**Hand-over note after the customer visit**

The customer is a service company that measures and inspects large machined parts in its clients' workshops and builds its own field equipment. It needs a mobile manipulator: a driverless wheeled base with a control cabinet, a six-axis collaborative arm and a 3D scanning head. Volume is 50 a year.

- The arm carries 10 kg at its tool flange, head included. The flange is to ISO 9409-1-50-4-M6.
- The flange reaches 800 mm beyond the base's side at a bench 900 mm high.
- The base drives in any direction, sideways too, at 1 m/s.
- The base is rated to carry 500 kg, cabinet and arm included, as heavier equipment may follow.
- Floors have 10 mm dips under one wheel and 5 mm door sills.
- It runs 8 hours on a charge at 300 W average, on 48 V. It docks to charge by itself, and a cable must revive a flat battery.
- At most 1,450 x 800 mm with the arm parked, and 350 kg for the van's tail lift.
- Technicians repair it on site. Each arm joint must be exchangeable as a unit, and the battery must come out without a hoist.
- People walk around it: it must detect them on all sides, have a stop button at every corner, and hold the arm when power fails.
- Workshops at 5 to 40 °C with dust and coolant splash; arm to IP54, no cables outside it.
- The head holds two 3D sensors of 1.4 kg (four M5 on 40 x 50 mm) and a small camera. Every scan is referred to marks on the work.

Cost to make: 60,000 euros. We have machining, sheet metal, welding, printing and coating in house. Outside we can call on foundries, forges, moulders, extruders, gear cutters, tube benders and board makers.

## Design

**What the loads come to**

I allow 300 kg for the machine, 123 kg of it cabinet and arm. The 500 kg rating leaves 377 kg more, so the fully loaded machine is 677 kg and each wheel carries 677 × 9.81 / 4 = 1.66 kN.

With 10 kg at the flange, the outstretched arm puts about 250 N m on its shoulder. The load alone gives 98 N × 1.24 m = 122 N m; the links' share is an estimate.

**Moving sideways up to a bench**

Two driven wheels with castors cannot move sideways. Steered drive wheels can, but four of them need four more servo axes, and they must swivel before every small correction. I take four mecanum wheels, whose 45-degree rollers need no steering. They cost 32 rollers.

A wheel is 203 mm across with eight rollers. At 850 deg/s it runs 1.5 m/s. Each gearmotor, geared 20:1, gives 23.2 N m, or 229 N at the floor, so four give 0.91 kN. Accelerating 677 kg at 0.5 m/s² takes 339 N, and 3 % rolling drag 199 N.

Between a wheel's carrier and the centreline there are 123 mm. A straight motor with its brake release is already 160 mm long, so the gearmotor is a right-angle unit, 88 mm deep.

The gearbox carries no wheel load. A double-row bearing, 25 x 52 x 37, does. The floor contact wanders along each roller, up to 97 mm outside that bearing, which bends the 25 mm shaft to 1,660 × 97 / 1,534 = 105 MPa. It is 42CrMo4; fatigue at the bearing's edge and the keyway is still to be worked out.

Each roller is held at both ends by tabs bent from the wheel's 5 mm S355 side plates. Laser cutting and bending need no tooling worth the name at 400 plates a year.

**Four wheels on an uneven floor**

On a rigid chassis a dip would lift one wheel, and a mecanum base with three wheels down runs off course. So each wheel hangs on a milled aluminium swing arm. The spring sits 240 mm from the pivot and the wheel 145 mm, which makes 53 N/mm into 145 N/mm at the wheel.

A 10 mm dip moves each suspension 2.5 mm and takes 363 N off the dipped wheel's 615 N of sprung weight. The wheel can drop 3 mm and rise 10 mm. Full load uses 6.4 mm of that rise.

The price is a base that leans under the arm: 250 N m / (4 × 145 N/mm × 231² mm²) is about 0.5 degrees, or 10 mm at the flange. Four jacks would cure it with four more actuators. As scans are referred to the work, I leave them out.

With the arm at rest it stands safely. Even where the rollers touch the floor farthest in, 202 mm from the centreline, the weight holds 2,943 N × 0.202 m = 594 N m against the arm's 250 N m. What an emergency stop adds must be calculated.

**A low chassis around a battery drawer**

Eight hours at 300 W is 2,400 Wh, which is 48 V and 50 Ah. That battery weighs 22 kg, and lifting it out from above would mean removing the cabinet. It therefore slides out sideways on a tray whose underside passes 6 mm above the bumper.

The chassis is a 4 mm floor with two 5 mm webs and two bulkheads, laser cut and welded. Eight square columns carry the cabinet through steel spacers.

**Seeing people through the waist**

Above the base's top cover the spacers leave a gap between 266 and 295 mm high. Two 275-degree laser scanners at opposite corners look out through it. All eight spacers stand in the sector that each scanner turns towards the body, so they hide nothing. Sensing edges surround the base. Two stop buttons sit on opposite corners of the base, and two on the other corners of the cabinet.

**Standing the arm in the cabinet**

Bolted to the roof, the arm would load 1.5 mm sheet or need a frame around the whole cabinet. A welded pedestal carries it straight to four columns instead: at worst, across a diagonal, 250 N m over 378 mm is 661 N on one M10 screw. Sinking the foot below the roof puts the shoulder at 822 mm, close to bench height. The pedestal's top is milled after welding, so the arm stands square.

**One kind of joint, built six times**

Complete bought joints would take a large bite out of the cost aim. I buy frameless motors, strain wave reducers with crossed roller bearings, brakes and encoders, and turn the housings. J1 and J2 share one cartridge, and J5 and J6 another. Four sizes use only two designs of brake seat, encoder and driver board.

With the 10 kg centred 100 mm beyond the flange, the needs against lasting ratings are:

- J1: turns about the vertical, so it only accelerates; 280 N m.
- J2: about 260 of 280 N m. The motor could give 900 W / 251 rad/s × 120 × 0.7 = 301 N m, so the reducer sets the limit.
- J3: about 120 of 133 N m.
- J4: about 34 of 44 N m.
- J5: about 28 of 33 N m.
- J6: 10 of 33 N m, with the load 100 mm off its axis.

J1's bearing sees 260 N m of tilt and bears 520. J2's spring-applied brake holds 3.5 × 120 = 420 N m without power.

**Links that are hollow and bent**

Milled from solid, a bent hollow link would have to be split and bolted. A die-casting tool will not pay at 50 of each a year. Sand-cast A356 with a core and 5 mm walls does, and it serves the cost aim.

Each link has one or two slanted openings that let the core out and tools in. The cover-screw bosses are thicker than the wall and freeze late, so the mould needs chills or risers there. The covers are printed nylon on foam gaskets. The body is mostly laser-cut sheet.

**Wires inside, power in two branches**

Every joint has a stainless cable tube through its middle, 17.5 mm clear in the large joints and 12.5 mm in the small ones. The cores lie loose there and take up the twist.

Either the base drives or the arm works, which keeps the main fuse at 125 A. The charge socket is on the battery whenever the isolator is closed, so a cable wakes a flat one. The docking contacts stay dead until a relay closes.

**Building and opening it**

The chassis is welded and coated first. Then come swing arms, wheels, electrics and battery, covers, deck, cabinet floor, pedestal and shell. The arm goes up from the foot: a cartridge into its link, then the next link on to its output.

For the battery, one door comes off, then the plug and two screws, and the drawer slides on to a trolley.

**Check against the note**

- 10 kg: not shown yet. J2 has only 7 % spare on estimated link masses, which must be taken from the model; past 280 N m it needs a stronger reducer. The links are to be load tested. Another 10 kg on top of the head is not covered.
- Tool flange: met, four M6 on a 50 mm circle, pilot 31.5 H7, pin hole 6 H7.
- Reach: met. √(1,249² − 78²) − 342 = 905 mm beyond the side bumper.
- Any direction, 1 m/s: met by calculation, 1.5 m/s ahead and sideways. On the diagonal only two wheels drive, which leaves 1.5 / √2 = 1.06 m/s; 25:1 gears would give only 0.85 m/s. The two wheels push with 2√2 × 229 N = 0.65 kN, against 538 N needed.
- 500 kg: the springs meet it by calculation, the wheels only on a level floor; load test to come. With the load at a roller's end, one bearing takes about 1.6 kN across and 0.45 kN along its axis, an equivalent of 2 kN against its 2.65 kN static rating. A dip's 363 N makes that 2.4 kN, and the drive's √2 × 229 N = 324 N along the roller uses up the rest: the rollers need stronger bearings.
- Dips: met by calculation without added load and with the weight centred, 0.5 mm short of the lower stops; to be tested with the arm out of the middle. Outstretched sideways it would fail: 250 N m / (4 × 145 N/mm × 231 mm) adds 1.9 mm to the dip's 2.5 mm, and a wheel drops only 3 mm. So the safety controller lets the base drive only while the arm controller reports the arm folded in. The 0.5 mm left allows the arm 0.5 mm × 4 × 145 N/mm × 231 mm = 67 N m sideways; how far it may stand out is set by that test. At full load a dip lowers the bumper's corner by 2.5 × (1 + 606/330 + 306/231) = 10.4 of its 10.6 mm, so flatter bumpers are needed. Sills: 10 mm of ground clearance is left at full load; climbing them is to be tested.
- 8 hours: missed in practice. The battery lasts 8.0 hours only to empty; docking at 20 % leaves 6.4. It must hold 2,400 / 0.8 = 3,000 Wh, or 62.5 Ah; that weighs some 27.5 kg. The drawer is full, so it needs denser cells in the same case of 228 x 380 x 160 mm, 216 Wh a litre instead of 173; whether such a battery can be bought is still to be asked.
- Docking and cable charging: provided, to be tested.
- Size: met, 1,284 x 684 mm over the bumpers. Parked with the head pointing down, the arm stays inside them, at 460 + 130 = 590 of 642 mm.
- Mass: 300 kg by estimate, 306 kg with the heavier battery, to be weighed.
- Joint exchange: met, but for an inner joint all of the arm beyond it must come off first.
- Battery without a hoist: met.
- Detection, stop buttons, holding brakes: provided; the safety assessment is to come.
- IP54: to be tested. No cable shows outside the arm; only the head's own leads do. The body fails on dust and splash: its roof is open 21.5 mm round the arm and needs a collar, its vents baffles.
- 40 °C: to be tested. By estimate, the small driver board overheats at a lasting 8 A in 45 °C air; its largest motor takes about 5 A. The heat in a closed link, and the grease's drag at 5 °C, have yet to be calculated.
- Head: both sensors, on four M5 at 40 x 50 mm each, and the camera fit, met.
- Cost: not costed; to be priced before release. Shared cartridges, sand castings, printed covers and laser-cut sheet serve it.

The model that follows still has the 50 Ah battery and the bearings, bumpers, roof and vents faulted above, which hold up its release.

design.py (build123d, millimetres) builds the pieces and their assembly, and ends with product, the parts list, where each made piece names the folder of its shop programs. Its other words: bodies: what moves as one, the first standing still; joins: how the copies of a body hold; joints: a tree, each at 0 in the pose drawn; stops: copies that meet at the end of a range; couples: gears, screws, belts and cables; rolls: how it runs on the floor; springs: their two ends; cables: drawn only; order: each copy with the way it comes from, and how far; show: about six seconds of the product at work; along: threaded on before the wire is fixed; carries: the load of its use; yearly: how many are made in a year; spec: the ratings, loads, sizes and flows of such a product; drives: what moves each axis; tools: tool points with their payload; tolerances: datums, sizes and fits that matter, by piece. Part 1 of 5:

FILE: design.py
"""Mobile manipulator: a mecanum-wheeled base, a control cabinet and a six-axis collaborative arm with a 3D scanning head."""

import math
from collections import defaultdict
from functools import cache
from itertools import accumulate
from types import SimpleNamespace as Sizes

from build123d import *


# ---- Fasteners
PITCH = {2: 0.4, 3: 0.5, 4: 0.7, 5: 0.8, 6: 1, 8: 1.25, 10: 1.5, 12: 1.75, 19: 1, 22: 1}
CLEAR = {2: 2.4, 3: 3.4, 4: 4.5, 5: 5.5, 6: 6.6, 8: 9, 10: 11, 12: 12.5}
HEAD = {2: 3.8, 3: 5.5, 4: 7, 5: 8.5, 6: 10, 8: 13, 10: 16, 12: 18}
SLIP, PILOT_PLAY, PRESS, BOND = 0.04, 0.1, 0.03, 0.08  # on the diameter: play of a spigot and of a pilot in a casting, interference, glue line
DOWEL_PRESS, DOWEL_PLAY = 0.02, 0.03  # a dowel is tight in one piece and slides into the other
PANEL_HOLE, PANEL_KEY = 22.3, (3.2, 24.1)  # IEC 60947-5-1, for buttons, switches and sockets: the hole, and its key notch's width and overall height
FINE_PITCH = 1  # of the M8 and M12 panel sockets

# ---- Body
HALF_L, HALF_W, CORNER, SKIN = 600, 300, 50, 1.5
ARC_X, ARC_Y = HALF_L - CORNER, HALF_W - CORNER
SEAM = 1
FLOOR_Z, FLOOR_T = 24, 4
DECK_TOP, DECK_T = 248, 4
FLOOR_TOP, DECK_Z = FLOOR_Z + FLOOR_T, DECK_TOP - DECK_T
WAIST_TOP, TRAY_T, TRAY_EDGE, ROOF = 295, 10, 8, 705
TRAY_TOP, EAVES = WAIST_TOP + TRAY_T, ROOF - CORNER
QUARTERS = [(-1, -1), (-1, 1), (1, 1), (1, -1)]

# ---- Chassis
WEB_Y, WEB_T, WEB_END, BULKHEAD_X = 120, 5, 490, 270
COLUMN, COLUMN_XS, SPACER_D = 25, (135, 470), 24
COLUMNS = [(sx * x, sy * (WEB_Y + COLUMN / 2)) for x in COLUMN_XS for sx, sy in QUARTERS]
DECK_LUG_L, DECK_LUGS = 40, [(sx * 425, sy * (WEB_Y - WEB_T - COLUMN / 2)) for sx, sy in QUARTERS]  # beside the springs
POST_T, POST_X, POST_Y = 4, 467, 158
DUCT_D, DUCT_WALL, WAY_X, WAY_Y, WAY_Z, WAY_D = 66, 2, 215, 60, 214, 46  # cable ways
BATTERY, BATTERY_Y, BATTERY_PLUG, BATTERY_GRIP = (228, 380, 160), -76, (-80, -164, 24), (110, 30, 25)  # a drawer behind the near door; it slides out over the bumper
BATTERY_SCREWS = [(sx * 80, sy * 160) for sx, sy in QUARTERS]
DRAWER_W, DRAWER_Z, DRAWER_TOP, DRAWER_Y, DRAWER_T = 2 * COLUMN_XS[0] - COLUMN, 48, 220, -272, 3  # its opening between two columns, its front, and its tray's gauge
RUNNER, RUNNER_T, DRAWER_RELIEF = 25, 3, 6  # the sills are lowered between the runners, for the screw heads under the tray
BATTERY_Z = DRAWER_Z + RUNNER_T + DRAWER_T
DRAWER_EAR, DRAWER_SCREWS = 28, [(s * 134, 92) for s in (-1, 1)]
TONGUE_W, TONGUE_XS = 40, (-60, 60)  # two tongues hold the tray's far end down in the rail web
SLEEVE_L = 11  # silicone sleeves line the small holes that leads pass
DRIVE = (52, 140, 95)
DRIVE_ZS, DRIVE_PITCH, DRIVE_PLUGS = (66, 128), 152, 42  # two drivers on each bulkhead, which takes their heat
RAIL_L, RAIL_ZS, RAIL_PITCH, RAIL_UNIT_H, TERMINAL_PITCH, TERMINAL_STEP = 244, (82, 186), 224, 86, 8, 18
RAIL_UNITS = [{"Isolator": (36, 95), "Main fuse": (28, 80), "Contactor": (36, 100), "Distributor": (54, 80), "Charge relay": (28, 80)},
              {"Converter": (45, 115), "Safety controller": (81, 115), "Navigation controller": (72, 115), "Network switch": (36, 95)}]  # width and depth
FLOOR_UNITS, FLOOR_UNIT, FLOOR_UNIT_AT, FLOOR_UNIT_PITCH = ["Fuse block", "Brake chopper"], (45, 50, 60), (-162, 212), 57  # one on the floor of each bay

# ---- Wheels and suspension
WHEEL_R, WHEEL_X, PIVOT_X, SPRING_X = 101.5, 330, 185, 425
SWING_T, SWING_BOSS, SWING_EYE, SWING_TAIL, SWING_RANGE, SWING_DROOP = 48, 82, 26, 47, 4, 1.2
BUSH = Sizes(bore=20, d=26, length=20, collar=32, flange=3)
SWING_Y = WEB_Y + BUSH.flange + 0.2
PIVOT_END, PIVOT_SHIM = SWING_Y + SWING_T + BUSH.flange + 0.2, 2.5
LUG_Y = PIVOT_END + PIVOT_SHIM
SWING_LIFT, SHAFT_SLOT = 102, 30  # a swing arm comes in above its lug with its shaft in it, and is lowered down a slot in the web
WHEEL_OFFSET, WHEEL_WELL = 60, 2 * WHEEL_R + 10
WHEEL_Y = SWING_Y + SWING_T + WHEEL_OFFSET
WHEEL_BEARING, BEARING_SINK, LEAD_IN = (25, 52, 37), 4, 0.5
WHEEL_SEAT = WHEEL_BEARING[1] - 0.02
GEARBOX, GEARBOX_L, GEARBOX_SCREWS, STUB_D, STUB_L = 80, 88, 62, 20, 33
GEARBOX_HEADROOM = 4  # its window in the web lies so much above the axle, for the buffer's stroke
ROLLERS, ROLLER_R, ROLLER_END_R, ROLLER_L, ROLLER_GAP = 8, 22, 16.1, 92, 2
ROLLER_BEARING, ROLLER_BORE, ROLLER_CIRCLE = (8, 22, 11), 15, WHEEL_R - ROLLER_R
CORE_SHAPE = [(12.7, -ROLLER_L / 2), (17, -16), (17, 16), (12.7, ROLLER_L / 2)]
PLATE_Z, PLATE_T, TAB_W = 47, 5, 18
AXLE = Sizes(d=7.97, hole=8.1, short=0.5, thread=6, end=10, relief=2, neck=4.6)  # it passes through both tabs, and ends short of their outer faces
ROLLER_FLOAT = 0.1  # under each bearing's outer ring, so that the nuts' clamp goes through the sleeve and never through the balls
ROLLER_SLEEVE = (8.2, 12)  # bore and outside of the sleeve and the shims, which the nuts clamp with the inner rings
HUB_D, HUB_SPIGOT, HUB_SCREW_R, HUB_SEAT, HUB_DOWEL = 70, 40, 27, 10, (8, 20)
HUB_WASHER = (32, 8)  # an end plate: thick enough to bridge the hub's bore under its screw's 27 kN
KEYS = {"hub": Sizes(w=8, h=7, length=45, sunk=4, d=25, z=-22), "stub": Sizes(w=6, h=6, length=25, sunk=3.5, d=STUB_D, z=-124)}  # DIN 6885
SPRING = Sizes(wire=6.5, outer=44, coils=6.5, free=91, fitted=84)  # at the wheel, 145 N/mm and 615 N, which is a quarter of the sprung weight: the base floats as drawn
BUFFER_D, BUFFER_L = 25, 50
REBOUND_L = round(WHEEL_R - SWING_TAIL / 2 - FLOOR_TOP - (SPRING_X - PIVOT_X) * math.sin(math.radians(SWING_DROOP)))
SPRING_Z = WHEEL_R + SWING_TAIL / 2
ARCH_R, ARCH_Z, ARCH_Y, ARCH_FOOT_Y, ARCH_FOOT = WHEEL_R + 7.5, WHEEL_R + 8, (173, 294), (184, 278), 18
ARCH_SCREWS = [(s * (ARCH_R + 11), y) for s in (-1, 1) for y in (196, 266)]

# ---- Base covers
DOOR_X, PANEL_Y, PANEL_Z = 480, 177, 61
LOCK_X, LOCK_Z, LOCK_FLATS = 453, 96, 16
PANEL_SCREWS = [(166, 72), (166, 219)]
COVER_END_SCREWS, COVER_SIDE_SCREW = [(190, 54), (190, 210)], (496, 54)
CONTROL_Z, CONTROL_YS = 205, {"Charge socket": [129], "Service socket": [91], "USB socket": [29], "Push button": [-15, -64], "Key switch": [-138]}
CONTROL_WINDOW, CONTROL_H, CONTROL_SINK = (-88, 152), 44, 10  # all but the key switch stand in an oval recess
VENTS = [(y, z, 84) for y in (-106, 106) for z in (156, 127)] + [(0, 99, 296)]
CAMERA, CAMERA_Z, CAMERA_FOOT_X = (96, 27, 26), 145, 548
CONTACT_Z, CONTACT_Y, CONTACT_PITCH, CONTACT_BLOCK, SPEAKER_Z, SPEAKER_PITCH = 110, 30, 150, 14, 195, 52
CONTACT_PAD, CONTACT_SEAT, CONTACT_STUD, TERMINAL_LUG = (46, 30, 3), 0.5, 32, Sizes(t=1.5, length=26, barrel=8)
STOP_Z, POCKET_H, POCKET_FLOOR, POCKET_T, CABINET_STOP_Z, GUARD_D, GUARD_H = 164, 80, 34.5, 5, 559, 62, 15
GUARD_T, POCKET_WEB, POCKET_LEDGE, STOP_THREAD, STOP_NUT_ROOM = 2, 3, 12, 11, 40  # a stop button takes panels of 1 to 6: it clamps its guard and the pocket's web
GUARD_PEG, POCKET_SCREWS = (0, -25), [(0, s * (POCKET_H + POCKET_LEDGE) / 2) for s in (-1, 1)]
GUARD_SCREW = (0, -39, 3)  # through the lug under each of the cabinet's guards
CURB, LIGHT_W, BEVEL = 18, 26, 248
CURB_CORNERS = [((-HALF_L, -HALF_W), 129, 153, "Corner light"), ((HALF_L - BEVEL, -HALF_W), 86, 60, "Side light"), ((HALF_L, BEVEL - HALF_W), 60, 92, "End light")]
LID_SCREWS = [(sx * 380, sy * 200) for sx, sy in QUARTERS]
ANTENNA_AT, ANTENNA_STUD = (365, 0), 19  # in the waist, outside the steel
SCANNER_AT, SCANNER_D, SCANNER_Z, SCANNER_EAR, SCANNER_SHELF = (540, -240), 96, 190, 74, 4
BUMPER_W, BUMPER_Z, BUMPER_H, BUMPER_LIP, BUMPER_JOINT = 42, 17, 28, 18, 468
BUMPER_WHEEL_LIP = 8  # what is left of the rail's lip beside a wheel
BUMPER_RELIEF = 4.5  # lets a side door tilt out and lift off its pegs
BUMPER_END_SCREWS = [(HALF_L - 12, y) for y in (-120, 120)] + [(520, s * (HALF_W - 12)) for s in (-1, 1)]
BUMPER_SIDE_SCREWS = [(x, HALF_W - 12) for x in (-453, 453)]
DOOR_PEGS = [(x, HALF_W - 12) for x in (-150, 150)]  # two longer screws of the bumper, whose tips the door stands over
BUMPER_LEADS = (HALF_L - 13, 135), (209, HALF_W - 10)

# ---- Cabinet
HATCH_X, HATCH_Z, ARM_OPENING = 403, 436, 205
HATCH_SCREW_X, HATCH_SCREW_ZS = 393, (446, 616)
PULL, PULL_AT = (58, 120), (321, 137)
HOOP_W, HOOP_T, SILL, SILL_T, WELL_T = 40, 4, 30, 4, 3
HATCH_LIP, REST_D, REST_T, REST_GAP, GUSSET_T = 12, 260, 6, 0.5, 5  # a ring on two gussets bears the hatches where a hand leans on them
SHELL_SCREWS = [(x, HALF_W - 43) for x in (-330, -110, 110, 330)]
FLOOR_EARTH, PEDESTAL_EARTH, SILL_EARTH = (165, 200), (60, 130), (-165, 18)
WINDOW, WINDOW_Z, SCREEN_TILT, SCREEN_X = (440, 284), 493, 5, -573
FRAME, BEZEL, DISPLAY, SCREEN_BODY, FRAME_T = (420, 274), (388, 250), (344, 194), (352, 214, 50), 3
FRAME_SCREWS = [(x, s * 131) for x in (-201, 0, 201) for s in (-1, 1)]
SCREEN_STUDS = [(sx * 185, sy * 80) for sx, sy in QUARTERS]
CABINET_UNITS = {"Arm controller": ((410, 130, 220), (311, 0)), "Vision computer": ((190, 130, 180), (-311, -125))}  # each lifts out between a gusset and a hoop
UNIT_FEET = 14
FAN, FAN_PITCH, FANS_AT = 120, 105, [(0, -220), (0, 220)]
PEDESTAL_FOOT, PEDESTAL_TOP, PEDESTAL_WALL, PEDESTAL_BOX, PEDESTAL_WINDOW = (310, 305, 8), (200, 200, 20), 6, 170, 102
FOOT_SEAT, TOP_CLAMPS = 1, [(sx * 89, sy * 89) for sx, sy in QUARTERS]  # the arm's seat is sunk into the top plate
LIFTING_EYE, LIFTING_EYE_AT = 22, (195, 660)  # in each gusset, for the shackles of a hoist

SHOULDER_Z, FOOT_TO_J2, UPPER_ARM, FOREARM, WRIST_OFFSET, FLANGE, ARM_OFFSET = 822, 245, 540, 540, 150, 160, 218
FOOT_Z = SHOULDER_Z - FOOT_TO_J2
J2_BACK, FOREARM_UP = 5, 20
R1, R3, R4, R5, R6 = 81, 68, 57, 49, 47
WALL, COVER_WALL, GASKET, GASKET_SQUEEZED, JOINT_GAP = 5, 3, 2, 1.3, 0.6
FOOT_D, FOOT_FLANGE, FOOT_CIRCLE, FOOT_PILOT, FOOT_DOWEL = 190, 14, 172, 150, (8, 20)

# ---- Joint cartridges. z runs from the face that seats in the link toward the output.
BOLTS, BOLT_START, SEAL_W, SEAL_H, SEAL_GRIP, LEAD_ANGLE, SHAFT_FLAT = 8, 22.5, 3.5, 5, 0.15, 22.5, 0.6
CAP_T, CAP_SPIGOT, THIN_BEARING, SHAFT_SEAL_H, WAVE_SPRING_H = 8, 3, 7, 4, 2
DOWEL_L, DOWEL_HOLE, HOUSING_DOWEL, DISC_DOWEL, READER_ANGLE = 12, 9, 90, 180, 225  # each face of a joint is clocked by one dowel
OUTPUT_DOWEL_HOLE, OUTPUT_DOWEL_PROUD = 6, 5  # the dowel between torque disc and reducer: its hole in the reducer, and how far it stands out of the disc
REAR_ENDS = {  # what two sizes share behind the motor
    "small": Sizes(name="small", shaft=20, bearing="6804", race=32, seal=28, bore=16, tube=15, tube_bearing="6702", tube_race=21, tube_seal=(21, 3), way=14.5,
                   brake=(47, 15), posts=55, standoff=25, board=63, ring=34, dowel=3, lead=3, wire=2, poles=3.96, feed=3, plugged=23, pegs=()),
    "large": Sizes(name="large", shaft=25, bearing="6805", race=37, seal=33, bore=21, tube=20, tube_bearing="6704", tube_race=27, tube_seal=(26, 4), way=19,
                   brake=(72, 20), posts=80, standoff=30, board=88, ring=48, dowel=4, lead=5, wire=3, poles=7.62, feed=5.7, plugged=35, pegs=((3.17, -6.17), (3.17, 6.17))),
}
# On a driver board: the motor's supply, the control cable in and out, and the joint's own leads. No plug stands under the upper arm's lugs.
PLUGS = {"small": {"power": (3, -17), "in": (-7, -18), "out": (-15, -18), "motor": (17, 5), "brake": (15, -20), "encoder": (-15, 19), "gauge": (-19, 1)},
         "large": {"power": (2, -24), "in": (-11, -19), "out": (-11, -30), "motor": (24, 7), "brake": (15, -35), "encoder": (-21, 26), "gauge": (-26, 2)}}


def cartridge(size, rear, **given):
    c = Sizes(size=size, rear=REAR_ENDS[rear], **given)
    c.gear = round(2.54 * size)
    c.spline_top = c.flange + c.spline
    c.bearing_top = c.spline_top + c.bearing
    c.output = c.bearing_top + 2
    c.stack = c.output + c.disc
    c.hub_z = c.bearing_top - c.bearing / 2
    c.wall_z = c.flange - 4 - THIN_BEARING
    c.stator_top = c.wall_z - 8
    c.back = c.stator_top - c.iron - 11
    c.cap_back = c.back - CAP_T
    c.brake_back = c.cap_back - c.rear.brake[1]
    c.board_z = c.cap_back - 3 - c.rear.standoff
    c.cap_circle = (c.pilot - 0.6 + c.stator) / 2
    c.collar = c.rear.tube + 4
    c.lead_r = min(c.stator / 2 - 5, c.rear.board / 2 - 6)
    c.seat_ring = 2 * c.screw + 7
    return c


# The reducers have the outside sizes and ratings of high-torque hollow units with a large crossed roller bearing (SHG-2SO)
# rollers: that bearing's circle; it bears a tilt of about 520, 240, 170 and 120 N m. Through its gear each brake holds 420, 192, 60 and 60 N m, less than the gear's peak.
CARTRIDGES = {
    32: cartridge(32, "large", ratio=120, brake="Large", d=140, rollers=104, circle=128, screw=5, pilot=114, flange=6, spline=14, bearing=26, disc=12, hub_circle=52, hub_screw=8, window=16, lengths=(50, 40, 16, 25), stator=100, gap=60, iron=35),
    25: cartridge(25, "large", ratio=120, brake="Medium", d=110, rollers=81, circle=100, screw=4, pilot=90, flange=5, spline=12, bearing=22, disc=10, hub_circle=42, hub_screw=6, window=12, lengths=(40, 30, 12, 20), stator=76, gap=46, iron=30),
    20: cartridge(20, "small", ratio=100, brake="Small", d=90, rollers=66, circle=81, screw=3, pilot=72, flange=5, spline=10, bearing=19, disc=9, hub_circle=34, hub_screw=5, window=9, lengths=(35, 30, 10, 20), stator=60, gap=36, iron=24),
    17: cartridge(17, "small", ratio=100, brake="Small", d=80, rollers=58, circle=72, screw=3, pilot=64, flange=4, spline=9, bearing=17, disc=8, hub_circle=30, hub_screw=4, window=8, lengths=(30, 25, 10, 16), stator=50, gap=32, iron=20),
}

# seam: from the link's own axis to the joint line; sink: the cartridge's seat behind it; band: the green ring's radius and length;
# rated: the lasting torque, N m, within the motor's through a gear of 70 % and within the reducer's permitted average; peak: the reducer's
AXES = {
    "J1": Sizes(c=CARTRIDGES[32], seam=120, sink=12, band=(R1, 36), span=380, pose=0, speed=120, rated=280, peak=459),
    "J2": Sizes(c=CARTRIDGES[32], seam=118, sink=26, band=None, span=360, pose=J2_BACK, speed=120, rated=280, peak=459),
    "J3": Sizes(c=CARTRIDGES[25], seam=144, sink=30, band=None, span=570, pose=FOREARM_UP - J2_BACK, speed=180, rated=133, peak=217),
    "J4": Sizes(c=CARTRIDGES[20], seam=150, sink=23, band=(R4, 48), span=380, pose=0, speed=180, rated=44, peak=107),
    "J5": Sizes(c=CARTRIDGES[17], seam=66, sink=6, band=None, span=360, pose=0, speed=180, rated=33, peak=70),
    "J6": Sizes(c=CARTRIDGES[17], seam=99, sink=14, band=(R6, 18), span=450, pose=0, speed=180, rated=33, peak=70),
}
BAND_T, LUG_T, LUG_SPOT = 3, 6, 15


def tube(x, y, heading, r):
    """One round section of a link: x, y, heading, lean, radius in the plane of the bend, radius across it."""
    return [(x, y, heading, 0, r, r)]


def knee(x, y, heading, before, after, across, outer, inner):
    """The three sections of a right-angled bend: radii before, after and across it, and how far its outer and inner blends run each way."""
    c, s = math.cos(math.radians(heading)), math.sin(math.radians(heading))
    back, on = (outer[0] + inner[0]) / 2, (outer[1] + inner[1]) / 2
    lean = lambda rise, r: math.degrees(math.atan2(rise, r))
    return [(x - back * c, y - back * s, heading, -lean(after - (outer[0] - inner[0]) / 2, before), before, before),
            (x, y, heading, -lean(after, before), before, across),
            (x + on * s, y - on * c, heading - 90, lean(before - (outer[1] - inner[1]) / 2, after), after, after)]


# A link comes in along +Y from its inlet and bends in the XY plane, where its mould parts.
# A cover: a point of its seat, the seat's slope, and the screws along and across it.
LINKS = {
    "Shoulder": Sizes(hangs_on="J1", houses="J2", inlet=FOOT_TO_J2 - AXES["J1"].seam, outlet=((0, 0), (1, 0)),
                      rows=tube(0, -136, 90, R1) + knee(0, 0, 90, R1, R1, R1, (86, 86), (20, 16)) + tube(130, 0, 0, R1),
                      covers={"Shoulder": ((0, 2), 45, [(56, 60), (-68, 53)])}),
    "Upper arm": Sizes(hangs_on="J2", houses="J3", inlet=ARM_OFFSET - AXES["J2"].seam, outlet=((UPPER_ARM, 0), (0, -1)),
                       rows=tube(0, -118, 90, R1) + knee(0, 0, 90, R1, 77, 80, (92, 115), (14, 24)) + tube(160, 0, 0, 62) + tube(270, 0, 0, 51) + tube(380, 0, 0, 54)
                       + knee(UPPER_ARM, 0, 0, 66, R3, 67, (88, 75), (24, 22)) + tube(UPPER_ARM, -156, -90, R3),
                       covers={"Lower arm": ((0, 31), 20, [(84, 0), (48, 48), (-35, 57)]), "Upper arm": ((UPPER_ARM, 12), -23, [(26, 52), (-52, 45), (-94, 0)])},
                       lugs=[(0, 24, 45), (UPPER_ARM - 22, 14, 25)]),  # pairs that screw this long casting to the mill's table, and then take cable ties
    "Elbow": Sizes(hangs_on="J3", houses="J4", inlet=ARM_OFFSET - AXES["J3"].seam, outlet=((0, 0), (1, 0)),
                   rows=tube(0, -88, 90, R3) + knee(0, 3, 90, R3, 68, 78, (88, 84), (6, 14)) + tube(104, 0, 0, R4) + tube(162, 0, 0, R4),
                   covers={"Elbow": ((0, 30), 18, [(-44, 44), (24, 49)])}),
    "Forearm": Sizes(hangs_on="J4", houses="J5", inlet=FOREARM - AXES["J4"].seam, outlet=((0, 0), (1, 0)),
                     rows=tube(0, -402, 90, R4 + 0.5) + tube(0, -335, 90, 54) + tube(0, -235, 90, 46) + tube(0, -135, 90, 47)
                     + knee(-8, 0, 90, 53, R5, 58, (58, 58), (24, 8)) + tube(78, 0, 0, R5),
                     covers={"Forearm": ((-6, 2), 45, [(26, 39), (-40, 35)])}),
    "Wrist": Sizes(hangs_on="J5", houses="J6", inlet=WRIST_OFFSET - AXES["J5"].seam, outlet=((0, 0), (1, 0)),
                   rows=tube(0, -96, 90, R5) + knee(0, 2, 90, 50, 56, 57, (57, 57), (14, 14)) + tube(82, 0, 0, R6) + tube(111, 0, 0, R6),
                   covers={"Wrist": ((0, 8), 45, [(-14, 44), (36, 33), (-60, 0)])}),
}
COVER_BOSS, COVER_WEB, COVER_SEAT, COVER_THREAD, COVER_PAD = 12, 18, 4, 8, 8
DATA_D, COUPLER = 2.5, (7, 20)  # the head's data pair, and the plugs that part it in each link

# ---- Tool flange, ISO 9409-1-50-4-M6, and the head
TOOL = Sizes(circle=50, pilot=31.5, boss=63, recess=6, dowel=6, plate=12, rim=6, screws=78, d=92, socket=137, pin=4, pin_hole=7)
TOOL_PIN_POSITION = 0.04  # of the pin holes in flange and adapter, to their pilots
TOOL_SOCKET, SOCKET_SPOT = 8, (15, 0.8)  # its seal lies on a spot face
HEAD_TOE, ADAPTER_T, BRACKET_T, BRACKET_H, BRACKET_FLAT, BRACKET_WING = 18, 15, 6, 76, 41, 73
ADAPTER_BORE, BRACKET_PILOT, WING_SLOT, HEAD_SOCKET = 18, 24, 46, 12
SENSOR_W, SENSOR_SHAPE = 58, [(0, -127), (58, -127), (100, -95), (100, 95), (60, 130), (0, 127)]
SENSOR_SCREWS = [(sx * 20, sy * 25) for sx, sy in QUARTERS]
SENSOR_CASE_SCREWS = [(sx * 22, y) for sx in (-1, 1) for y in (-120, 62, 115)]
CAMERA_PLATE, CAMERA_PLATE_Y, WRIST_CAMERA = (52, 62, 5), -86, (46, 28, 12)
CAMERA_PLATE_SCREWS, WRIST_CAMERA_SCREWS = [(-14, 20), (14, 20)], [(-18, -3), (18, -21)]


# ================================================================ Features
LOW, HIGH = (Align.CENTER, Align.CENTER, Align.MIN), (Align.CENTER, Align.CENTER, Align.MAX)
UP, DOWN = (0, 0, 1), (0, 0, -1)


def at(origin, z=UP, x=None):
    return Plane(origin, x_dir=x, z_dir=z).location


def polar(r, angle, z=0):
    return (r * math.cos(math.radians(angle)), r * math.sin(math.radians(angle)), z)


def circle_of(d, count, start=0, z=0, way=UP):
    return [at(polar(d / 2, start + 360 * k / count, z), way) for k in range(count)]


def both_ends(points):
    """The points, and the same half a turn round the middle of the base."""
    return [(s * x, s * y) for s in (1, -1) for x, y in points]


def broken(profile, size=0.4):
    """A turned profile (r, z) with a lead-in chamfer on each square outside corner."""
    points = [Vector(*p) for p in profile]
    sense = sum(a.cross(b).Z for a, b in zip(points, points[1:] + points[:1]))
    out = []
    for a, p, b in zip(points[-1:] + points, points, points[1:] + points[:1]):
        u, v = (p - a).normalized(), (b - p).normalized()
        c = min(size, 0.4 * (p - a).length, 0.4 * (b - p).length)
        out += [p - u * c, p + v * c] if p.X and u.cross(v).Z * sense > 0 and abs(u.dot(v)) < 0.01 else [p]
    return [(round(p.X, 3), round(p.Y, 3)) for p in out]


def ring(bore, d, z0, z1):
    return [(bore / 2, z0), (d / 2, z0), (d / 2, z1), (bore / 2, z1)]


def half_section(profile):
    return Face(Wire.make_polygon([(r, 0, z) for r, z in profile]))


def turn(profile, mode=Mode.ADD):
    revolve(half_section(profile), Axis.Z, mode=mode)


def cut_round(places, profile):
    """Sinks a round hollow of that profile at each place."""
    with Locations(*places):
        add(Solid.revolve(half_section(profile), 360, Axis.Z), mode=Mode.SUBTRACT)


def drill(places, d, depth):
    with Locations(*places):
        Hole(d / 2, depth)


def tap(places, d, depth):
    """Blind threads, with the tap drill's hole below them."""
    core, end = (d - PITCH[d]) / 2, depth + 2 * PITCH[d]
    cut_round(places, [(0, 0), (d / 2, 0), (d / 2, -depth), (core, -depth), (core, -end), (0, -end)])


def holes(points, d):
    """Round holes in the sketch at hand."""
    with Locations(*points):
        Circle(d / 2, mode=Mode.SUBTRACT)


def key_notch(z, play=0, mode=Mode.SUBTRACT):
    """The notch of a 22 mm panel hole, or with play the lug that lies in it."""
    block((play - PANEL_KEY[0] / 2, PANEL_KEY[0] / 2 - play), (10, PANEL_KEY[1] - PANEL_HOLE / 2 - play), z, mode)


def flange(start, end, way, side, t, radius, leg, angle=90, lead=0):
    """Bends a flange on to a sheet's edge. start and end lie on the face that becomes the outside; the sheet runs on along way for lead,
    turns toward side round that outer radius, and goes on for leg."""
    start, way, side = Vector(start), Vector(way).normalized(), Vector(side).normalized()
    centre, a = start + way * lead + side * radius, math.radians(angle)
    point = lambda r, q: centre + (way * math.sin(q) - side * math.cos(q)) * r
    run = (way * math.cos(a) + side * math.sin(a)) * leg
    arcs = [Edge.make_three_point_arc(*(point(r, a * k / 2) for k in range(3))) for r in (radius, radius - t)]
    root = [point(radius, 0), start, start + side * t, point(radius - t, 0)]
    tip = [point(radius, a), point(radius, a) + run, point(radius - t, a) + run, point(radius - t, a)]
    lines = [Edge.make_line(p, q) for chain in (root, tip) for p, q in zip(chain, chain[1:]) if (p - q).length > 1e-6]
    add(Solid.extrude(Face(Wire(arcs + lines)), Vector(end) - start))


def block(x, y, z, mode=Mode.ADD):
    """A box between two values on each axis."""
    with Locations([tuple(sum(v) / 2 for v in (x, y, z))]):
        Box(*(abs(b - a) for a, b in (x, y, z)), mode=mode)


def round_corner(section, before, radius, angle, after):
    """Runs a section (drawn in XZ, x outward from the edge) along an edge that comes up +Y and turns left round a corner at the origin."""
    short = radius * math.tan(math.radians(angle / 2))
    axis, section = Axis((-radius, -short, 0), UP), section.moved(Pos(0, -short, 0))
    extrude(section, before - short, dir=(0, -1, 0))
    revolve(section, axis, angle)
    extrude(section.rotate(axis, angle), after - short, dir=polar(1, 90 + angle))


def turned_piece(profile):
    with BuildPart() as piece:
        turn(profile)
    return piece.part


# ================================================================ Standard parts
def make_cap_screw(d, length):
    with BuildPart() as screw:
        turn([(0, -length), (0.39 * d, -length), (d / 2, 0.12 * d - length), (d / 2, 0), (HEAD[d] / 2, 0), (HEAD[d] / 2, 0.9 * d), (HEAD[d] / 2 - 0.1 * d, d), (0, d)])
        with BuildSketch(Plane.XY.offset(d)):
            RegularPolygon(0.4 * d, 6, major_radius=False)
        extrude(amount=-0.55 * d, mode=Mode.SUBTRACT)
    return screw.part


def make_button_screw(d, length):
    with BuildPart() as screw:
        turn([(0, -length), (0.39 * d, -length), (d / 2, 0.12 * d - length), (d / 2, 0), (0.95 * d, 0), (0.95 * d, 0.08 * d), (0.86 * d, 0.22 * d), (0.65 * d, 0.42 * d), (0.39 * d, 0.55 * d), (0, 0.55 * d)])
        with BuildSketch(Plane.XY.offset(0.55 * d)):
            RegularPolygon(0.31 * d, 6, major_radius=False)
        extrude(amount=-0.33 * d, mode=Mode.SUBTRACT)
    return screw.part


def make_tapping_screw(d, length):
    with BuildPart() as screw:
        turn([(0, -length), (0.3, -length), (d / 2, 0.8 * d - length), (d / 2, 0), (0.95 * d, 0), (0.95 * d, 0.48 * d), (0.62 * d, 0.83 * d), (0, 0.83 * d)])
    return screw.part


def make_nut(d, flats, height):
    with BuildPart() as nut:
        with BuildSketch():
            RegularPolygon(flats / 2, 6, major_radius=False)
            Circle(d / 2, mode=Mode.SUBTRACT)
        extrude(amount=height)
    return nut.part


def make_lock_nut():
    with BuildPart() as nut:
        add(make_nut(12, 18, 10.8))
        turn([(6, 10.8), (8.45, 10.8), (7.2, 14.4), (6, 14.4)])
    return nut.part


def make_flange_nut():
    with BuildPart() as nut:
        add(make_nut(6, 10, 7.3))
        turn([(3, 0), (7.1, 0), (7.1, 1.1), (4.9, 2), (3, 2)])
    return nut.part


def make_washer(bore, d, t):
    return turned_piece(ring(bore, d, 0, t))


def sleeve_d(rear):
    return rear.lead + 1.5


def make_sleeve(rear):
    return turned_piece(ring(sleeve_d(rear) - 1, sleeve_d(rear) - BOND, 0, SLEEVE_L))


def make_dowel(d, length):
    return turned_piece(broken(ring(0, d, 0, length), 0.1 * d))


def ball_track(bore, d, width, play=0):
    r, z = (bore + 0.32 * (d - bore) + play) / 2, width / 2
    return [(r, 0), (r, z - 1), (r + 0.8, z), (r, z + 1), (r, width)]


def make_inner_ring(bore, d, width):
    return turned_piece(broken([(bore / 2, 0), *ball_track(bore, d, width), (bore / 2, width)], 0.3))


def make_outer_ring(bore, d, width):
    return turned_piece(broken([(d / 2, 0), (d / 2, width), *ball_track(bore, d, width, 0.2)[::-1]], 0.3))


def make_standoff(d, flats, length, stud):
    with BuildPart() as standoff:
        with BuildSketch():
            RegularPolygon(flats / 2, 6, major_radius=False)
        extrude(amount=length)
        Cylinder(d / 2, stud, align=HIGH)
        drill([(0, 0, length)], d, 8)
    return standoff.part


def make_key(k):
    with BuildPart() as key:
        with BuildSketch(Plane.YZ.offset(k.d / 2 - k.sunk)):
            with Locations((0, k.z)):
                SlotOverall(k.length, k.w, rotation=90)
        extrude(amount=k.h)
    return key.part


# ================================================================ Joint cartridges
def motor_housing_profile(c):
    """The front bearing is bonded against a lip; on the lip's other side the shaft seal shuts the gear's grease in."""
    body, race, seal, back = (c.pilot - 0.6) / 2, (c.rear.race + 0.02) / 2, c.rear.seal / 2, c.back
    spigot, pilot, top, lip = (c.gear + 10 - SLIP) / 2, (c.pilot - PILOT_PLAY) / 2, c.flange + 1.5, c.wall_z + THIN_BEARING
    return broken([(seal, top), (spigot, top), (spigot, c.flange), (c.d / 2, c.flange), (c.d / 2, 0), (pilot, 0), (pilot, -6), (body, -7), (body, back),
                   ((c.stator + BOND) / 2, back), ((c.stator + BOND) / 2, c.stator_top), (c.stator / 2 - 1.5, c.stator_top), (c.stator / 2 - 1.5, c.wall_z),
                   (race, c.wall_z), (race, lip), (seal - 1.25, lip), (seal - 1.25, top - SHAFT_SEAL_H), (seal, top - SHAFT_SEAL_H)])


def make_motor_housing(c):
    with BuildPart() as housing:
        turn(motor_housing_profile(c))
        drill(circle_of(c.circle, BOLTS, BOLT_START, c.flange), CLEAR[c.screw], c.flange)
        drill(circle_of(c.circle, 2, 0, c.flange), c.screw, c.flange)
        drill(circle_of(c.circle, 1, HOUSING_DOWEL, c.flange), c.rear.dowel - DOWEL_PRESS, c.flange)
        tap(circle_of(c.cap_circle, 4, 45, c.back, DOWN), 3, 10)
    return housing.part


def spring_floor(c):
    return c.back + CAP_SPIGOT - THIN_BEARING - WAVE_SPRING_H


def rear_cap_profile(c):
    """The rear bearing slides in its seat, on a wave spring; the small bore centres the brake."""
    race, rim, spigot, top = (c.rear.race + 0.02) / 2, (c.pilot - 0.6) / 2, (c.stator + BOND - SLIP) / 2, c.back + CAP_SPIGOT
    bore = c.rear.shaft / 2 + 3
    return broken([(race, top), (spigot, top), (spigot, c.back), (rim, c.back), (rim, c.cap_back), (bore, c.cap_back), (bore, spring_floor(c)), (race, spring_floor(c))])


def make_rear_cap(c):
    with BuildPart() as cap:
        turn(rear_cap_profile(c))
        drill(circle_of(c.cap_circle, 4, 45, c.cap_back, DOWN), CLEAR[3], CAP_T)
        drill(circle_of(c.rear.posts, 4, 0, c.cap_back, DOWN), 3, CAP_T + CAP_SPIGOT)
        drill(circle_of(2 * c.lead_r, 1, LEAD_ANGLE, c.cap_back, DOWN), sleeve_d(c.rear), CAP_T + CAP_SPIGOT)
    return cap.part


def make_wave_spring(rear):
    """One open turn with three waves, 3.8 high when free; it presses on the bearing's outer ring."""
    t, width, rise = 0.45, 3, WAVE_SPRING_H + 0.2
    height = lambda angle: t / 2 + (rise - t) * (1 - math.cos(math.radians(3 * angle))) / 2
    with BuildPart() as spring:
        for angle in range(0, 360, 10):
            with BuildSketch(Plane(polar((rear.race - width) / 2 - 0.2, angle, height(angle)), x_dir=polar(1, angle), z_dir=polar(1, angle + 90))):
                Rectangle(width, t)
        loft(ruled=True)
    return spring.part


def make_shaft_seal(bore, d, width):
    """Its lip looks up, toward the grease."""
    r, rim = bore / 2, d / 2 + SEAL_GRIP
    return turned_piece([(rim, 0), (rim, width), (rim - 1, width), (rim - 1, 1), (r + 1.3, 1), (r + 1.1, width), (r + 0.5, width), (r - 0.15, width - 1), (r + 0.5, 1), (r + 0.8, 0)])


def rotor_shaft_profile(c):
    end, seat, land, body = (c.rear.shaft - 1 - SLIP) / 2, (c.rear.shaft + 0.01) / 2, (c.rear.shaft - SLIP) / 2, (c.rear.shaft + 3.5) / 2
    front, back, lip, cap = c.spline_top - 1, c.brake_back + 0.5, c.wall_z + THIN_BEARING, c.back + CAP_SPIGOT
    return broken([(c.rear.bore / 2, front), (end, front), (end, c.flange + 2), (land, c.flange + 2), (land, lip + 1), (seat, lip), (seat, c.wall_z), (body, c.wall_z),
                   (body, c.stator_top + 3), (body + 1.5, c.stator_top + 3), (body + 1.5, c.stator_top), (body, c.stator_top), (body, cap), (seat, cap),
                   (seat, c.cap_back - 3), (end, c.cap_back - 3), (end, back), (c.rear.bore / 2, back)], 0.3)


def shaft_flats(c):
    """How far the flats lie from the axis, and the shoulder and end of each: one drives the wave generator, one the brake disc."""
    return (c.rear.shaft - 1 - SLIP) / 2 - SHAFT_FLAT, [(c.flange + 2, c.spline_top - 1), (c.cap_back - 3, c.brake_back + 0.5)]


def make_rotor_shaft(c):
    flat, spans = shaft_flats(c)
    with BuildPart() as shaft:
        turn(rotor_shaft_profile(c))
        for span in spans:
            block((flat, flat + 2), (-8, 8), span, Mode.SUBTRACT)
    return shaft.part


def flat_in_bore(rear, z):
    """Wave generator and brake disc are ordered with a D-shaped bore."""
    r = (rear.shaft - 1) / 2
    block((r - SHAFT_FLAT, r + 0.6), (-4.2, 4.2), z)


def encoder_hub_profile(rear):
    """On the rotor's end, z = 0 at the brake's back: the motor's encoder ring outside, the cable tube's rear bearing inside."""
    bore, race, seat = (rear.shaft - 1) / 2, (rear.tube_race - 0.02) / 2, (rear.tube_race + 3 - SLIP) / 2
    return broken([(bore, 7), (rear.tube_race / 2 + 2, 7), (rear.tube_race / 2 + 2, -1), (seat, -1), (seat, -4), (race, -4), (race, 0), (bore, 0)], 0.3)


def make_encoder_hub(rear):
    return turned_piece(encoder_hub_profile(rear))


def cable_tube_profile(c):
    r, bore, collar, end = (c.rear.tube - 0.02) / 2, c.rear.tube / 2 - 1.25, (c.collar - SLIP) / 2, c.brake_back - 8.5
    return broken([(bore, c.stack), (collar, c.stack), (collar, c.hub_z + 2), (r, c.hub_z + 2), (r, end), (bore, end)], 0.3)


def make_cable_tube(c):
    return turned_piece(cable_tube_profile(c))


def torque_disc_profile(c):
    hub, rim, pilot, web = c.hub_circle / 2 + c.hub_screw, c.d / 2 - 0.5, (c.pilot - PILOT_PLAY) / 2, c.stack - c.disc / 2
    return broken([(c.collar / 2, c.output), (hub, c.output), (hub, web), (rim, web), (rim, c.stack), (pilot, c.stack), (pilot, c.stack + 2), (c.collar / 2, c.stack + 2)])


def window_circle(c):
    return c.hub_circle + 2 * c.hub_screw + c.window + 2


def make_torque_disc(c):
    """The spokes between the windows are stiff enough to carry the link, so their gauges are of silicon: one bridge over four spokes, in which tilt cancels."""
    with BuildPart() as disc:
        turn(torque_disc_profile(c))
        top = c.stack + 2
        drill(circle_of(c.circle, BOLTS, BOLT_START, top), CLEAR[c.screw], c.disc)
        drill(circle_of(c.hub_circle, BOLTS, BOLT_START, top), CLEAR[c.hub_screw], c.disc + 2)
        drill(circle_of(window_circle(c), BOLTS, 0, top), c.window, c.disc + 2)
        drill(circle_of(c.hub_circle, 1, 0, top), c.rear.dowel - DOWEL_PRESS, c.disc + 2)
        drill(circle_of(c.circle, 1, DISC_DOWEL, top), c.rear.dowel - DOWEL_PRESS, c.disc)
    return disc.part


def make_torque_gauge(c):
    with BuildPart() as gauge:
        with BuildSketch(Plane.XY.offset(c.stack + 2)):
            Circle(c.pilot / 2 - 1)
            Circle(c.pilot / 2 - 3.5, mode=Mode.SUBTRACT)
            with PolarLocations(c.pilot / 2 - 2 - c.window / 2, 4, BOLT_START):
                Rectangle(c.window, 4)
        extrude(amount=0.8)
    return gauge.part


def make_circular_spline(c):
    with BuildPart() as spline:
        turn(broken([(c.gear / 2 + 5, c.flange), (c.d / 2, c.flange), (c.d / 2, c.spline_top), (c.gear / 2 + 0.1, c.spline_top), (c.gear / 2 + 0.1, c.flange + 2), (c.gear / 2 + 5, c.flange + 2)], 0.3))
        drill(circle_of(c.circle, BOLTS, BOLT_START, c.spline_top) + circle_of(c.circle, 2, 0, c.spline_top), CLEAR[c.screw], c.spline)
    return spline.part


def raceway(c, play):
    """The crossed rollers between the rings of the output bearing, from below upward."""
    r, z = c.rollers / 2 + play, (c.hub_z + c.bearing_top) / 2
    return [(r, z - c.bearing / 6), (r + c.bearing / 6, z), (r, z + c.bearing / 6)]


def make_bearing_outer(c):
    with BuildPart() as outer:
        way = raceway(c, 0.05)
        turn(broken([(way[0][0], c.spline_top), (c.d / 2, c.spline_top), (c.d / 2, c.bearing_top), (way[0][0], c.bearing_top), *way[::-1]], 0.3))
        for count, start, seat in ((BOLTS, BOLT_START, c.lengths[0] - 2 * c.screw), (2, 0, c.lengths[1] + 0.5)):
            places = circle_of(c.circle, count, start, c.bearing_top)
            drill(places, CLEAR[c.screw], c.bearing)
            drill(places, HEAD[c.screw] + 0.5, c.bearing_top - seat)
    return outer.part


def make_bearing_inner(c):
    """Ordered with a sliding hole for the torque disc's dowel, so that nothing is pressed through the rollers."""
    with BuildPart() as inner:
        way = raceway(c, 0)
        turn([(c.collar / 2, c.hub_z + 2), (c.rear.tube / 2 + 0.5, c.hub_z + 2), (c.rear.tube / 2 + 0.5, c.hub_z), (way[0][0], c.hub_z), *way, (way[0][0], c.output), (c.collar / 2 + 0.4, c.output), (c.collar / 2, c.output - 0.4)])
        drill(circle_of(c.hub_circle, BOLTS, BOLT_START, c.output), c.hub_screw, c.output - c.hub_z)
        drill(circle_of(c.hub_circle, 1, 0, c.output), c.rear.dowel + DOWEL_PLAY, OUTPUT_DOWEL_HOLE)
    return inner.part


def make_flexspline(c):
    r, boss = c.gear / 2, c.collar / 2 + 2
    return turned_piece([(r - 1, c.flange + 2), (r, c.flange + 2), (r, c.spline_top), (r - 0.4, c.spline_top), (r - 0.4, c.hub_z - 1), (0.8 * r, c.hub_z - 1), (0.8 * r, c.hub_z), (boss, c.hub_z),
                         (boss, c.hub_z - 3), (0.6 * r, c.hub_z - 3), (0.6 * r, c.hub_z - 1.8), (r - 1, c.hub_z - 1.8)])


def make_wave_generator(c):
    """Its hub takes the seal that runs on the cable tube."""
    z, bore, rim, (seal, width) = (c.flange + 2, c.spline_top - 1), (c.rear.shaft - 1) / 2, (c.gear - 2.1) / 2, c.rear.tube_seal
    top = z[1] + width + 0.5
    with BuildPart() as generator:
        turn(broken([(bore, z[0]), (rim, z[0]), (rim, z[1]), (seal / 2 + 2.5, z[1]), (seal / 2 + 2.5, top), (seal / 2, top), (seal / 2, z[1]), (bore, z[1])]))
        flat_in_bore(c.rear, z)
    return generator.part


def make_stator(c):
    top, end, bore, coil = c.stator_top, c.stator_top - c.iron, c.gap / 2 + 0.4, c.stator / 2 - 2.5
    return turned_piece(broken([(bore, top), (bore + 1, top), (bore + 1, top + 7), (coil, top + 7), (coil, top), (c.stator / 2, top), (c.stator / 2, end), (coil, end), (coil, end - 7), (bore + 1, end - 7), (bore + 1, end), (bore, end)], 1))


def make_rotor(c):
    return turned_piece(broken(ring(c.rear.shaft + 3.5 + BOND, c.gap, c.stator_top - c.iron, c.stator_top)))


def make_brake(rear):
    """Coil, springs, armature and counter plate, on four ears and a spigot; z = 0 is its seat on the rear cap."""
    d, length = rear.brake
    with BuildPart() as brake:
        with BuildSketch():
            Rectangle(rear.posts + 7, 7)
            Rectangle(7, rear.posts + 7)
            Circle(rear.posts / 2 + 3.5, mode=Mode.INTERSECT)
            Circle(d / 2)
            holes(circle_of(rear.posts, 4), CLEAR[3])
        extrude(amount=-3)
        Cylinder(d / 2, length, align=HIGH)
        Cylinder(rear.shaft / 2 + 3 - SLIP / 2, 1.5, align=LOW)
        bore, hub, disc, back = rear.shaft / 2 + 1, rear.shaft / 2 + 2.5, d / 2 - 7.5, rear.tube_race / 2 + 2.5
        turn([(0, 1.5), (bore, 1.5), (bore, -2.5), (hub, -2.5), (hub, -3.9), (disc, -3.9), (disc, -6.1), (hub, -6.1), (hub, -7.5), (back, -7.5), (back, -length), (0, -length)], Mode.SUBTRACT)
        with Locations(Rot(0, 0, LEAD_ANGLE)):
            block((d / 2 - 7, d), (-rear.lead / 2 - 1, rear.lead / 2 + 1), (-length, 0), Mode.SUBTRACT)
        drill([at((*p, -length), DOWN) for p in reader_screws(rear)], 2, 6)
    return brake.part


def make_brake_disc(rear):
    hub, disc, bore = rear.shaft / 2 + 2, rear.brake[0] / 2 - 8, (rear.shaft - 1) / 2
    end = 7 - rear.brake[1]
    with BuildPart() as rotor:
        turn([(bore + 0.4, -3), (hub, -3), (hub, -4), (disc, -4), (disc, -6), (hub, -6), (hub, end), (bore, end), (bore, -3.4)])
        flat_in_bore(rear, (end, -3))
    return rotor.part


def make_encoder_ring(rear, bore):
    return turned_piece(broken(ring(bore, rear.ring, 0, 3), 0.3))


def reader_screws(rear):
    return [polar(rear.ring / 2 + 3.6, READER_ANGLE + s * 18)[:2] for s in (-1, 1)]


def make_encoder_reader(rear):
    with BuildPart() as reader:
        revolve(half_section(ring(rear.ring + 1, rear.ring + 12.6, -9, 0)).rotate(Axis.Z, READER_ANGLE - 30), Axis.Z, 60)
        drill([at((*p, -9), DOWN) for p in reader_screws(rear)], CLEAR[2], 9)
        drill([at((*p, -9), DOWN) for p in reader_screws(rear)], 4.2, 3)
    return reader.part


def board_shape(rear):
    with BuildSketch() as shape:
        Circle(rear.board / 2)
        Circle(rear.way / 2, mode=Mode.SUBTRACT)
        holes(circle_of(rear.posts, 4), 3.2)
        holes([polar(rear.board / 2 - 1, -LEAD_ANGLE)], 2 * rear.lead + 4)
        if rear.pegs:  # of the supply's socket
            holes([Vector(PLUGS[rear.name]["power"]) + peg for peg in rear.pegs], 3)
    return shape.sketch


def make_driver_board(rear):
    with BuildPart() as board:
        extrude(board_shape(rear), 1.6)
    return board.part


def make_lip_seal(c):
    r = c.d / 2
    return turned_piece([(r + SEAL_W + SEAL_GRIP, 0), (r + SEAL_W + SEAL_GRIP, SEAL_H - 1), (r + SEAL_W - 0.3, SEAL_H), (r + 0.8, SEAL_H), (r + 0.8, SEAL_H - 1), (r - 0.15, 1.5), (r + 0.8, 0.5), (r + 1.4, 3.5), (r + 2.3, 3.5), (r + 2.3, 0)])

# ================================================================ Arm links
def flow(rows, wall=0):
    """The smooth loft of a link, less a wall: its round sections steer a cubic skin, which runs straight through like sections and blends the bends."""
    rings = [(Vector(x, y), Vector(polar((r - wall) / math.cos(math.radians(lean)), heading + 90 + lean)), Vector(0, 0, across - wall)) for x, y, heading, lean, r, across in rows]
    mix = lambda weights, some: [sum((r[j] * w for w, r in zip(weights, some)), Vector()) / sum(weights) for j in range(3)]
    knots = [rings[0], *(mix((1, 4, 1), rings[k - 1:k + 2]) for k in range(1, len(rings) - 1)), rings[-1]]
    half = lambda c, u, v, side: [c + u, c + u + v * 2 * side, c - u + v * 2 * side, c - u]
    weights = [1, 1 / 3, 1 / 3, 1]  # make four points half an ellipse
    spans = [[knots[k], mix((2, 1), rings[k:k + 2]), mix((1, 2), rings[k:k + 2]), knots[k + 1]] for k in range(len(rings) - 1)]
    faces = [Face.make_bezier_surface([half(*r, side) for r in span], [weights] * 4) for span in spans for side in (1, -1)]
    faces += [Face(Wire([Edge.make_bezier(*half(*r, side), weights=weights) for side in (1, -1)])) for r in (rings[0], rings[-1])]
    return Solid(Shell(faces))


@cache
def skin(name, wall=0):
    return flow(LINKS[name].rows, wall)


def link_ends(name):
    """Inlet and outlet of a link: the plane of its mouth (z outward), its cartridge, the depth of its seat, whether it has a seal, its band, and its dowel's angle."""
    link = LINKS[name]
    before, after = AXES[link.hangs_on], AXES[link.houses]
    (x, y), (dx, dy) = link.outlet
    inlet = Plane((0, JOINT_GAP - link.inlet, 0), x_dir=UP, z_dir=(0, -1, 0))
    outlet = Plane((x + dx * after.seam, y + dy * after.seam, 0), x_dir=UP, z_dir=(dx, dy, 0))
    return [Sizes(plane=inlet, c=before.c, depth=before.c.stack - before.sink - JOINT_GAP, seal=True, band=None, dowel=DISC_DOWEL),
            Sizes(plane=outlet, c=after.c, depth=after.sink, seal=False, band=after.band, dowel=HOUSING_DOWEL)]


def cover_seats(name):
    """Each cover of a link: the plane of its seat and the places of its screws."""
    seats = {}
    for cover, ((x, y), slope, screws) in LINKS[name].covers.items():
        plane = Plane((x, y, 0), x_dir=polar(1, slope), z_dir=polar(1, slope + 90))
        seats[cover] = plane, [plane.location * Pos(u, s * v) * Rot(0, 0, math.degrees(math.atan2(s * v, u))) for u, v in screws for s in ((1, -1) if v else (1,))]
    return seats


def seat_profile(end):
    """What is bored out of a link's mouth: room for the reducer, the pilot and the seal's seat."""
    c, r, floor = end.c, end.c.d / 2 + 0.5, -end.depth
    mouth = [(r + SEAL_W - 0.5, 1), (r + SEAL_W - 0.5, -SEAL_H), (r, -SEAL_H)] if end.seal else [(r, 1)]
    return [(0, 1), *mouth, (r, floor), (c.pilot / 2 + 0.5, floor), (c.pilot / 2, floor - 0.5), (c.pilot / 2, floor - c.seat_ring - 0.5), (0, floor - c.seat_ring - 0.5)]


def lug_places(name):
    return [at((x, y, s * z), (0, 1, 0), (0, 0, s)) for x, y, z in getattr(LINKS[name], "lugs", ()) for s in (1, -1)]


@cache
def link_room(name, stock=0):
    """The hollow of a casting: its inner skin, less the seat rings and the bosses of the cover screws."""
    with BuildPart() as room:
        add(skin(name, WALL))
        for end in link_ends(name):
            with Locations(end.plane.offset(-end.depth - end.c.seat_ring)):
                Cylinder(end.c.d / 2 + 14, end.depth + end.c.seat_ring + 30, align=LOW, mode=Mode.SUBTRACT)
            if end.band:
                cut_round([end.plane.location], ring(2 * (end.band[0] - BAND_T - WALL), 2 * end.band[0] + 30, -end.band[1] - WALL, 0))
        for plane, screws in cover_seats(name).values():
            with BuildSketch(*[s * Pos(COVER_WEB / 2, 0, stock + 1) for s in screws]):
                SlotOverall(COVER_BOSS + COVER_WEB, COVER_BOSS)
            extrude(amount=-COVER_THREAD - 6 - stock, mode=Mode.SUBTRACT)
        for place in lug_places(name):
            with BuildSketch(place * Pos(20, 0)):
                SlotCenterToCenter(40, LUG_SPOT + 2)
            extrude(amount=LUG_T / 2, both=True, mode=Mode.SUBTRACT)
    return max(room.solids(), key=lambda s: s.volume)


def make_link(name):
    with BuildPart() as link:
        add(skin(name))
        add(link_room(name), mode=Mode.SUBTRACT)
        for end in link_ends(name):
            outside, floor = end.c.d / 2 + 36, end.plane.offset(-end.depth).location
            neck = [(end.band[0] - BAND_T, 0), (end.band[0] - BAND_T, -end.band[1]), (outside, -end.band[1])] if end.band else [(outside, 0)]
            cut_round([end.plane.location], [(0, 30), (0, 0), *neck, (outside, 30)])
            cut_round([end.plane.location], seat_profile(end))
            tap([floor * p for p in circle_of(end.c.circle, BOLTS, BOLT_START)], end.c.screw, 2 * end.c.screw + 2)
            drill([floor * p for p in circle_of(end.c.circle, 1, end.dowel)], end.c.rear.dowel + DOWEL_PLAY, DOWEL_HOLE)
        for plane, screws in cover_seats(name).values():
            split(bisect_by=plane, keep=Keep.BOTTOM)
            tap(screws, 4, COVER_THREAD)
        for place in lug_places(name):
            cut_round([place * Pos(0, 0, LUG_T / 2)], [(0, 0), (LUG_SPOT / 2, 0), (0, -0.3 * LUG_SPOT)])
            drill([place * Pos(0, 0, LUG_T / 2)], CLEAR[6], LUG_T)
    return link.part


def status_slot(play):
    return Solid.make_box(120, 100, 10 + 2 * play, Plane((-115 + play, 15 - play, -5 - play)))


@cache
def make_cover(name, cover):
    plane, screws = cover_seats(name)[cover]
    with BuildPart() as room:
        add(skin(name, COVER_WALL))
        with BuildSketch(*[s * Pos(COVER_WEB / 2, 0) for s in screws]):  # each boss is tied to the wall, so that the gasket runs round every screw
            SlotOverall(COVER_BOSS + COVER_WEB + 1, COVER_BOSS + 1)
        extrude(amount=90, mode=Mode.SUBTRACT)
    with BuildPart() as shell:
        add(skin(name))
        split(bisect_by=plane.offset(GASKET_SQUEEZED), keep=Keep.TOP)
        add(room.part, mode=Mode.SUBTRACT)
        with Locations(*screws):  # pads that seat on the casting, and so set the gasket's squeeze
            Cylinder(COVER_PAD / 2, GASKET_SQUEEZED + 0.5, align=LOW)
        cut_round(screws, [(0, 0), (CLEAR[4] / 2, 0), (CLEAR[4] / 2, COVER_SEAT), (4.2, COVER_SEAT), (4.2, 90), (0, 90)])
        if name == "Shoulder":
            add(status_slot(0.1), mode=Mode.SUBTRACT)
    return shell.part


def make_cover_gasket(name, cover):
    plane, screws = cover_seats(name)[cover]
    rim = plane.offset(GASKET_SQUEEZED)
    seat = max(make_cover(name, cover).faces().filter_by(rim), key=lambda f: f.area)
    with BuildPart() as gasket:
        extrude(rim.to_local_coords(seat), GASKET, dir=UP)
        drill([plane.location.inverse() * s * Pos(0, 0, GASKET) for s in screws], COVER_PAD + 0.4, GASKET)
    return gasket.part


def make_status_light():
    with BuildPart() as light:
        add(skin("Shoulder"))
        add(status_slot(0), mode=Mode.INTERSECT)
        add(skin("Shoulder", WALL), mode=Mode.SUBTRACT)
    return light.part


def band_profile(axis):
    r, length = AXES[axis].band
    return broken(ring(2 * (r - BAND_T) + 0.2, 2 * r, -length, 0))


def make_band(axis):
    return turned_piece(band_profile(axis))


def foot_profile():
    axis = AXES["J1"]
    c, seat, neck, step = axis.c, axis.seam - axis.sink, axis.band[0] - BAND_T, axis.seam - axis.band[1]
    spigot = (FOOT_PILOT - PILOT_PLAY) / 2
    return broken([(70, -4), (spigot, -4), (spigot, 0), (FOOT_D / 2, 0), (FOOT_D / 2, FOOT_FLANGE), (neck + 1.2, FOOT_FLANGE), (neck + 1.2, step), (neck, step), (neck, axis.seam), (c.d / 2 + 0.5, axis.seam),
                   (c.d / 2 + 0.5, seat), (c.pilot / 2, seat), (c.pilot / 2, seat - c.seat_ring), (70, seat - c.seat_ring - 10)])


def make_foot():
    axis = AXES["J1"]
    with BuildPart() as foot:
        turn(foot_profile())
        tap(circle_of(axis.c.circle, BOLTS, BOLT_START, axis.seam - axis.sink), axis.c.screw, 2 * axis.c.screw + 2)
        drill(circle_of(FOOT_CIRCLE, 4, 45, FOOT_FLANGE), CLEAR[8], FOOT_FLANGE)
        drill(circle_of(axis.c.circle, 1, HOUSING_DOWEL, axis.seam - axis.sink), axis.c.rear.dowel + DOWEL_PLAY, DOWEL_HOLE)
        drill(circle_of(FOOT_CIRCLE, 1, 0, FOOT_FLANGE), FOOT_DOWEL[0] + DOWEL_PLAY, FOOT_FLANGE)
    return foot.part


# ================================================================ Tool flange and head; z runs from the J5 axis out along J6
def flange_housing_profile():
    axis = AXES["J6"]
    c, mouth, seat, top = axis.c, axis.seam + JOINT_GAP, axis.seam - axis.sink + axis.c.stack, FLANGE - TOOL.plate
    return broken([(c.d / 2 + SEAL_W, mouth), (TOOL.d / 2, mouth), (TOOL.d / 2, top), (c.pilot / 2, top), (c.pilot / 2, seat), (c.d / 2 + 0.5, seat), (c.d / 2 + 0.5, mouth + SEAL_H), (c.d / 2 + SEAL_W, mouth + SEAL_H)])


def tool_socket_place():
    return at((0, TOOL.d / 2 - SOCKET_SPOT[1], TOOL.socket), (0, 1, 0))


def make_flange_housing():
    axis = AXES["J6"]
    with BuildPart() as housing:
        turn(flange_housing_profile())
        tap(circle_of(axis.c.circle, BOLTS, BOLT_START, axis.seam - axis.sink + axis.c.stack, DOWN), 3, 8)
        drill(circle_of(axis.c.circle, 1, DISC_DOWEL, axis.seam - axis.sink + axis.c.stack, DOWN), axis.c.rear.dowel + DOWEL_PLAY, DOWEL_HOLE)
        tap(circle_of(TOOL.screws, 4, 45, FLANGE - TOOL.plate), 4, 8)
        drill(circle_of(TOOL.screws, 1, 0, FLANGE - TOOL.plate), TOOL.pin - DOWEL_PRESS, TOOL.pin_hole)
        drill([tool_socket_place() * Pos(0, 0, 2)], SOCKET_SPOT[0], 2)
        drill([tool_socket_place()], TOOL_SOCKET, 16)
    return housing.part


def tool_flange_profile(bore=0):
    back, spigot, floor = FLANGE - TOOL.plate, (AXES["J6"].c.pilot - PILOT_PLAY) / 2, FLANGE - TOOL.recess
    return broken([(bore / 2, back - 2), (spigot, back - 2), (spigot, back), (TOOL.d / 2, back), (TOOL.d / 2, back + TOOL.rim), (TOOL.boss / 2, back + TOOL.rim), (TOOL.boss / 2, FLANGE),
                   (TOOL.pilot / 2, FLANGE), (TOOL.pilot / 2, floor), (bore / 2, floor)])


def make_tool_flange():
    """ISO 9409-1-50-4-M6."""
    with BuildPart() as plate:
        turn(tool_flange_profile())
        drill(circle_of(TOOL.circle, 4, 45, FLANGE), 6, TOOL.plate + 2)
        drill(circle_of(TOOL.circle, 1, 0, FLANGE), TOOL.dowel, TOOL.pin_hole)  # H7, for an m6 pin
        drill(circle_of(TOOL.screws, 4, 45, FLANGE), CLEAR[4], TOOL.plate)
        drill(circle_of(TOOL.screws, 1, 0, FLANGE), TOOL.pin + DOWEL_PLAY, TOOL.plate)  # clocks it to the housing
        drill([(0, 0, FLANGE)], HEAD_SOCKET, TOOL.plate + 2)  # for the head's socket
    return plate.part


def head_adapter_profile():
    bore, pilot, spigot = ADAPTER_BORE / 2, (TOOL.pilot - SLIP) / 2, (BRACKET_PILOT - SLIP) / 2
    return broken([(bore, -4), (pilot, -4), (pilot, 0), (BRACKET_H / 2, 0), (BRACKET_H / 2, ADAPTER_T), (spigot, ADAPTER_T), (spigot, ADAPTER_T + 4), (bore, ADAPTER_T + 4)])


def make_head_adapter():
    with BuildPart() as adapter:
        turn(head_adapter_profile())
        drill(circle_of(TOOL.circle, 4, 45, ADAPTER_T), CLEAR[6], ADAPTER_T)
        drill(circle_of(TOOL.circle, 1, 0, ADAPTER_T), TOOL.dowel + DOWEL_PLAY, ADAPTER_T)
    return adapter.part


def sensor_seats():
    """The middle of each sensor's seat on its wing's front face; the first is on the side of the camera."""
    outer, along = 2.5 * BRACKET_T, BRACKET_WING - SENSOR_W / 2
    return [Rot(0, 0, a) * Pos(0, BRACKET_FLAT, outer) * Rot(HEAD_TOE, 0, 0) * Pos(0, along, BRACKET_T - outer) * Rot(0, 0, 270 - a) for a in (0, 180)]
